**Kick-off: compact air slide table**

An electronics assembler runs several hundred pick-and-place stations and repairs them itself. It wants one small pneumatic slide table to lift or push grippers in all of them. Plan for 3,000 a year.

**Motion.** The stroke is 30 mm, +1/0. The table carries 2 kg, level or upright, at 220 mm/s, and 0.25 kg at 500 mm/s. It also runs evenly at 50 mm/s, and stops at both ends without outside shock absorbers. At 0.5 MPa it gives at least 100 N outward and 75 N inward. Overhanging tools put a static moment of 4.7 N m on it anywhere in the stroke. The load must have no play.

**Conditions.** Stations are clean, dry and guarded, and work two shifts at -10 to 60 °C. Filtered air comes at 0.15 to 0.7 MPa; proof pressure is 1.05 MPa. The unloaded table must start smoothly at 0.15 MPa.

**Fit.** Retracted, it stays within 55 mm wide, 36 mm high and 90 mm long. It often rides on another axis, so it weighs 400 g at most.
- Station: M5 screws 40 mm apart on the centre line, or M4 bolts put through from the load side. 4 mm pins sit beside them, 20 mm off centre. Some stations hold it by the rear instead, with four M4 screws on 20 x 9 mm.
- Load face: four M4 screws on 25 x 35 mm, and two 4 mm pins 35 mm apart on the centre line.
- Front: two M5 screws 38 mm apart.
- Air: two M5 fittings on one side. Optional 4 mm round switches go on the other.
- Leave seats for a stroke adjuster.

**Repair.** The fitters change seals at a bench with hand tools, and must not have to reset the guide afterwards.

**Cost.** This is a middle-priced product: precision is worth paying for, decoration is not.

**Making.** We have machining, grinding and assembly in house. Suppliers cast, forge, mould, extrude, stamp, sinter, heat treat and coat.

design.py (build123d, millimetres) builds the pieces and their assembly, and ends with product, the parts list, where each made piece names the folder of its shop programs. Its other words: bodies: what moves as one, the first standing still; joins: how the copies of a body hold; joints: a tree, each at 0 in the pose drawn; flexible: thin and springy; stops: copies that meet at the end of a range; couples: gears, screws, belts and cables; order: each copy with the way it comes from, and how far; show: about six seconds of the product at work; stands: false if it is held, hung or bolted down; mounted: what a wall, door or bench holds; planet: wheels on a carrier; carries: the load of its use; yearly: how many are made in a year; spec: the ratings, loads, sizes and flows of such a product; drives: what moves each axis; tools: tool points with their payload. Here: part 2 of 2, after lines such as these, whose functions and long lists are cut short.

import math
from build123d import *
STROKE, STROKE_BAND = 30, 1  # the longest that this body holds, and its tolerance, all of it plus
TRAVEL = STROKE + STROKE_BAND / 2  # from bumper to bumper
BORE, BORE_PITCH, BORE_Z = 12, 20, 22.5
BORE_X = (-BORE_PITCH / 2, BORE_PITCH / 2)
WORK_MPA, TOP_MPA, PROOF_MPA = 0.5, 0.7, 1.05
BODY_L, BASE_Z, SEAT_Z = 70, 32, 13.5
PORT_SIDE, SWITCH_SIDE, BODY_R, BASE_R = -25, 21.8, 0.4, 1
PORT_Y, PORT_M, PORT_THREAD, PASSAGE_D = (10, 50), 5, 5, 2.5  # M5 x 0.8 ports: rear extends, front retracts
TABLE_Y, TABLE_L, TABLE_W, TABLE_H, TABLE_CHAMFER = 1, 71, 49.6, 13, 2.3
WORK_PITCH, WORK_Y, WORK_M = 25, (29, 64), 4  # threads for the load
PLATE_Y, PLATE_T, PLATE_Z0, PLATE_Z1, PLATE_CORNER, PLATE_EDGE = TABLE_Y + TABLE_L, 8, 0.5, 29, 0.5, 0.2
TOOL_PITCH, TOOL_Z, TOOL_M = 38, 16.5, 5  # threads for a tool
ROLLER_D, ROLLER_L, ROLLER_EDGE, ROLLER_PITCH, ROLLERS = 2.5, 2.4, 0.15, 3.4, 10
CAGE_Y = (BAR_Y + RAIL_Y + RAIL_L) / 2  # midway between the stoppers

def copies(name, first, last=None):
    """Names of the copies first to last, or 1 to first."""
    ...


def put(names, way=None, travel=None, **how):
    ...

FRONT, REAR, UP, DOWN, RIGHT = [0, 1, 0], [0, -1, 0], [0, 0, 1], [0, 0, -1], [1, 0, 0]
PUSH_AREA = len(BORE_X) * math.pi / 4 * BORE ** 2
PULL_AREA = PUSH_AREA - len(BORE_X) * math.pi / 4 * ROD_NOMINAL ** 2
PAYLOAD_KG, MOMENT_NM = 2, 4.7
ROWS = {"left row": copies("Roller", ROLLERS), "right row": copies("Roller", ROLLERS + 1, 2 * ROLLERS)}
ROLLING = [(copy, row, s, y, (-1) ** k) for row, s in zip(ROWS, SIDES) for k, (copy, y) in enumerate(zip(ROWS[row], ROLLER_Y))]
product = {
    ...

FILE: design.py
    # The preloaded rollers roll between rail and bars, and so carry their cages half as far as the table goes.
    "couples": [
        *[{"follows": row, "drive": "slide", "ratio": 0.5, "friction": True, "planet": True, "between": [ROWS[row][0], f"Guide bar-{k}"]}
          for k, row in enumerate(ROWS, 1)],
        *[{"follows": copy.lower(), "drive": "slide", "ratio": s * math.degrees(1 / ROLLER_D), "friction": True, "planet": True, "between": [copy, "Rail-1"]}
          for copy, row, s, *_ in ROLLING],
    ],
    "stops": [{"joint": "slide", "at": 0, "between": ["End bumper-1", "Body-1"]},
              *[{"joint": "slide", "at": TRAVEL, "between": [f"Rod bumper-{k}", f"Rod cover-{k}"]} for k in (1, 2)]],
    # Supply: filtered air at 0.15 to 0.7 MPa from an outside 5/2 valve with meter-out throttles; the machine's dump valve is the stop.
    # The rear port feeds both head ends, the front port both rod ends. Without air an upright load sinks.
    # There is no board or cable: the magnet works optional 24 V switches in the two grooves.
    # The end plate closes on the body with the full pull, so the machine guards that gap.
    # Speed and payload are limited together by the bumpers' 0.055 J: the throttles are set to 220 mm/s for 2 kg, and 500 mm/s is for 0.25 kg.
    # Both pistons drive. The ratings are those of extending, at 0.5 and 0.7 MPa; retracting gives 85 and 119 N
    "drives": [{"joint": "slide", "by": ["Body-1", "Piston-1"], "rated": round(PUSH_AREA * WORK_MPA), "peak": round(PUSH_AREA * TOP_MPA), "speed": 500, "brake": False}],
    "tools": [{"on": "Table-1", "at": [0, sum(WORK_Y) / 2, 0], "payload_kg": PAYLOAD_KG}],
    "order": [
        put(["Body-1"]),
        # The guide is built and preloaded by itself, while a key still reaches the bar screws.
        # The rail is held between the bars, one of them slack, while the filled cages are fed into the closed raceways.
        {"group": "guide", "steps": [
            put(["Table-1"]), put(copies("Guide bar", 2), UP, 15), put(copies("Bar screw", 6), UP, 15), put(["Rail-1"], UP, 15),
            *[step for k, row in enumerate(ROWS, 1) for step in (
                {"group": row, "steps": [put([f"Roller cage-{k}"]), put(ROWS[row][::2], [-1, 0, 1], 6), put(ROWS[row][1::2], [1, 0, 1], 6)]},
                put([f"@{row}"], REAR, 65))],
            put(copies("Preload screw", 3), RIGHT, 10),
            put(["Rail stopper-1", *copies("Bar stopper", 3, 4)], FRONT, 20), put([*copies("Stopper screw", 2), *copies("Stopper screw", 7, 8)], FRONT, 20),
            put(["Rail stopper-2", *copies("Bar stopper", 2)], REAR, 30), put(copies("Stopper screw", 3, 6), REAR, 30)]},
        put(["@guide"], DOWN, 20), put(copies("Rail screw", 2), UP, 30),
        # The front circlips need the whole mouth to close in, so they go in before the rods, which follow from the rear.
        *[step for k in (1, 2) for step in (
            {"group": f"cover {k}", "steps": [put([f"Rod cover-{k}"]), put([f"O-ring-{k + 2}"], REAR, 10), put([f"Rod seal-{k}"], FRONT, 10)]},
            put([f"@cover {k}"], FRONT, 30), put([f"Seal support-{k}"], FRONT, 15), put([f"Circlip-{k + 2}"], FRONT, 15),
            # The piston is held in a collet while the rod is tightened by its flats.
            {"group": f"piston {k}", "steps": [
                put([f"Piston-{k}"]), put([f"Piston seal-{k}"], REAR, 10), *([put(["Magnet-1"], FRONT, 15)] if k == 2 else []),
                put([f"Magnet holder-{k}"], FRONT, 15), put([f"Piston rod-{k}"], FRONT, 10), put([f"Rod bumper-{k}"], FRONT, 55)]},
            put([f"@piston {k}"], REAR, 75),
            {"group": f"cap {k}", "steps": [put([f"Head cap-{k}"]), put([f"O-ring-{k}"], FRONT, 10)]},
            put([f"@cap {k}"], REAR, 15), put([f"Circlip-{k}"], REAR, 10))],
        {"group": "end plate", "steps": [put(["End plate-1"]), put(["End bumper-1"], REAR, 10), put(copies("Floating bushing", 2), UP, 15)]},
        put(["@end plate"], FRONT, 15), put(copies("Plate screw", 2), FRONT, 15), put(copies("Bushing screw", 2), FRONT, 15),
    ],
    "show": [{"move": {"slide": to}, "seconds": seconds} for stroke_time in (0.6, 0.6, 0.2)
             for to, seconds in ((TRAVEL, stroke_time), (TRAVEL, 0.5), (0, stroke_time), (0, 0.5))],
    "carries": [{"on": ["Table-1"], "newtons": round(PAYLOAD_KG * 9.81)}],
    "stands": False,
    "mounted": ["Body-1"],
    "spec": {
        "size": [TABLE_W / 2 - PORT_SIDE, PLATE_Y + PLATE_T, BASE_Z],
        "grams": 350,
        "mates": [["Body-1", "M5"], ["Body-1", "M4"], ["Table-1", "M4"], ["End plate-1", "M5"]],
        "work": [{"drive": "slide", "by": "fluid", "out": "slide", "travel": STROKE, "newtons": round(PULL_AREA * WORK_MPA), "rated": round(PUSH_AREA * WORK_MPA)}],
        "loads": [{"in": "Body-1", "bar": 10 * PROOF_MPA}, {"joint": "slide", "newtons": round(PUSH_AREA * TOP_MPA)},
                  {"on": "End plate-1", "newtons": round(1000 * MOMENT_NM / (PLATE_Y + PLATE_T - CAGE_Y)), "way": DOWN, "at": [0, PLATE_Y + PLATE_T, TOOL_Z]}],
        # Each port feeds a closed room and vents it again; "out" is where its passage enters the second bore
        "flows": [{"of": "air", "bar": 10 * TOP_MPA, "in": [PORT_SIDE + 1, y, BORE_Z], "out": [BORE_X[1] - BORE / 2 + 0.5, y, BORE_Z], "bore": 2} for y in PORT_Y],
    },
}
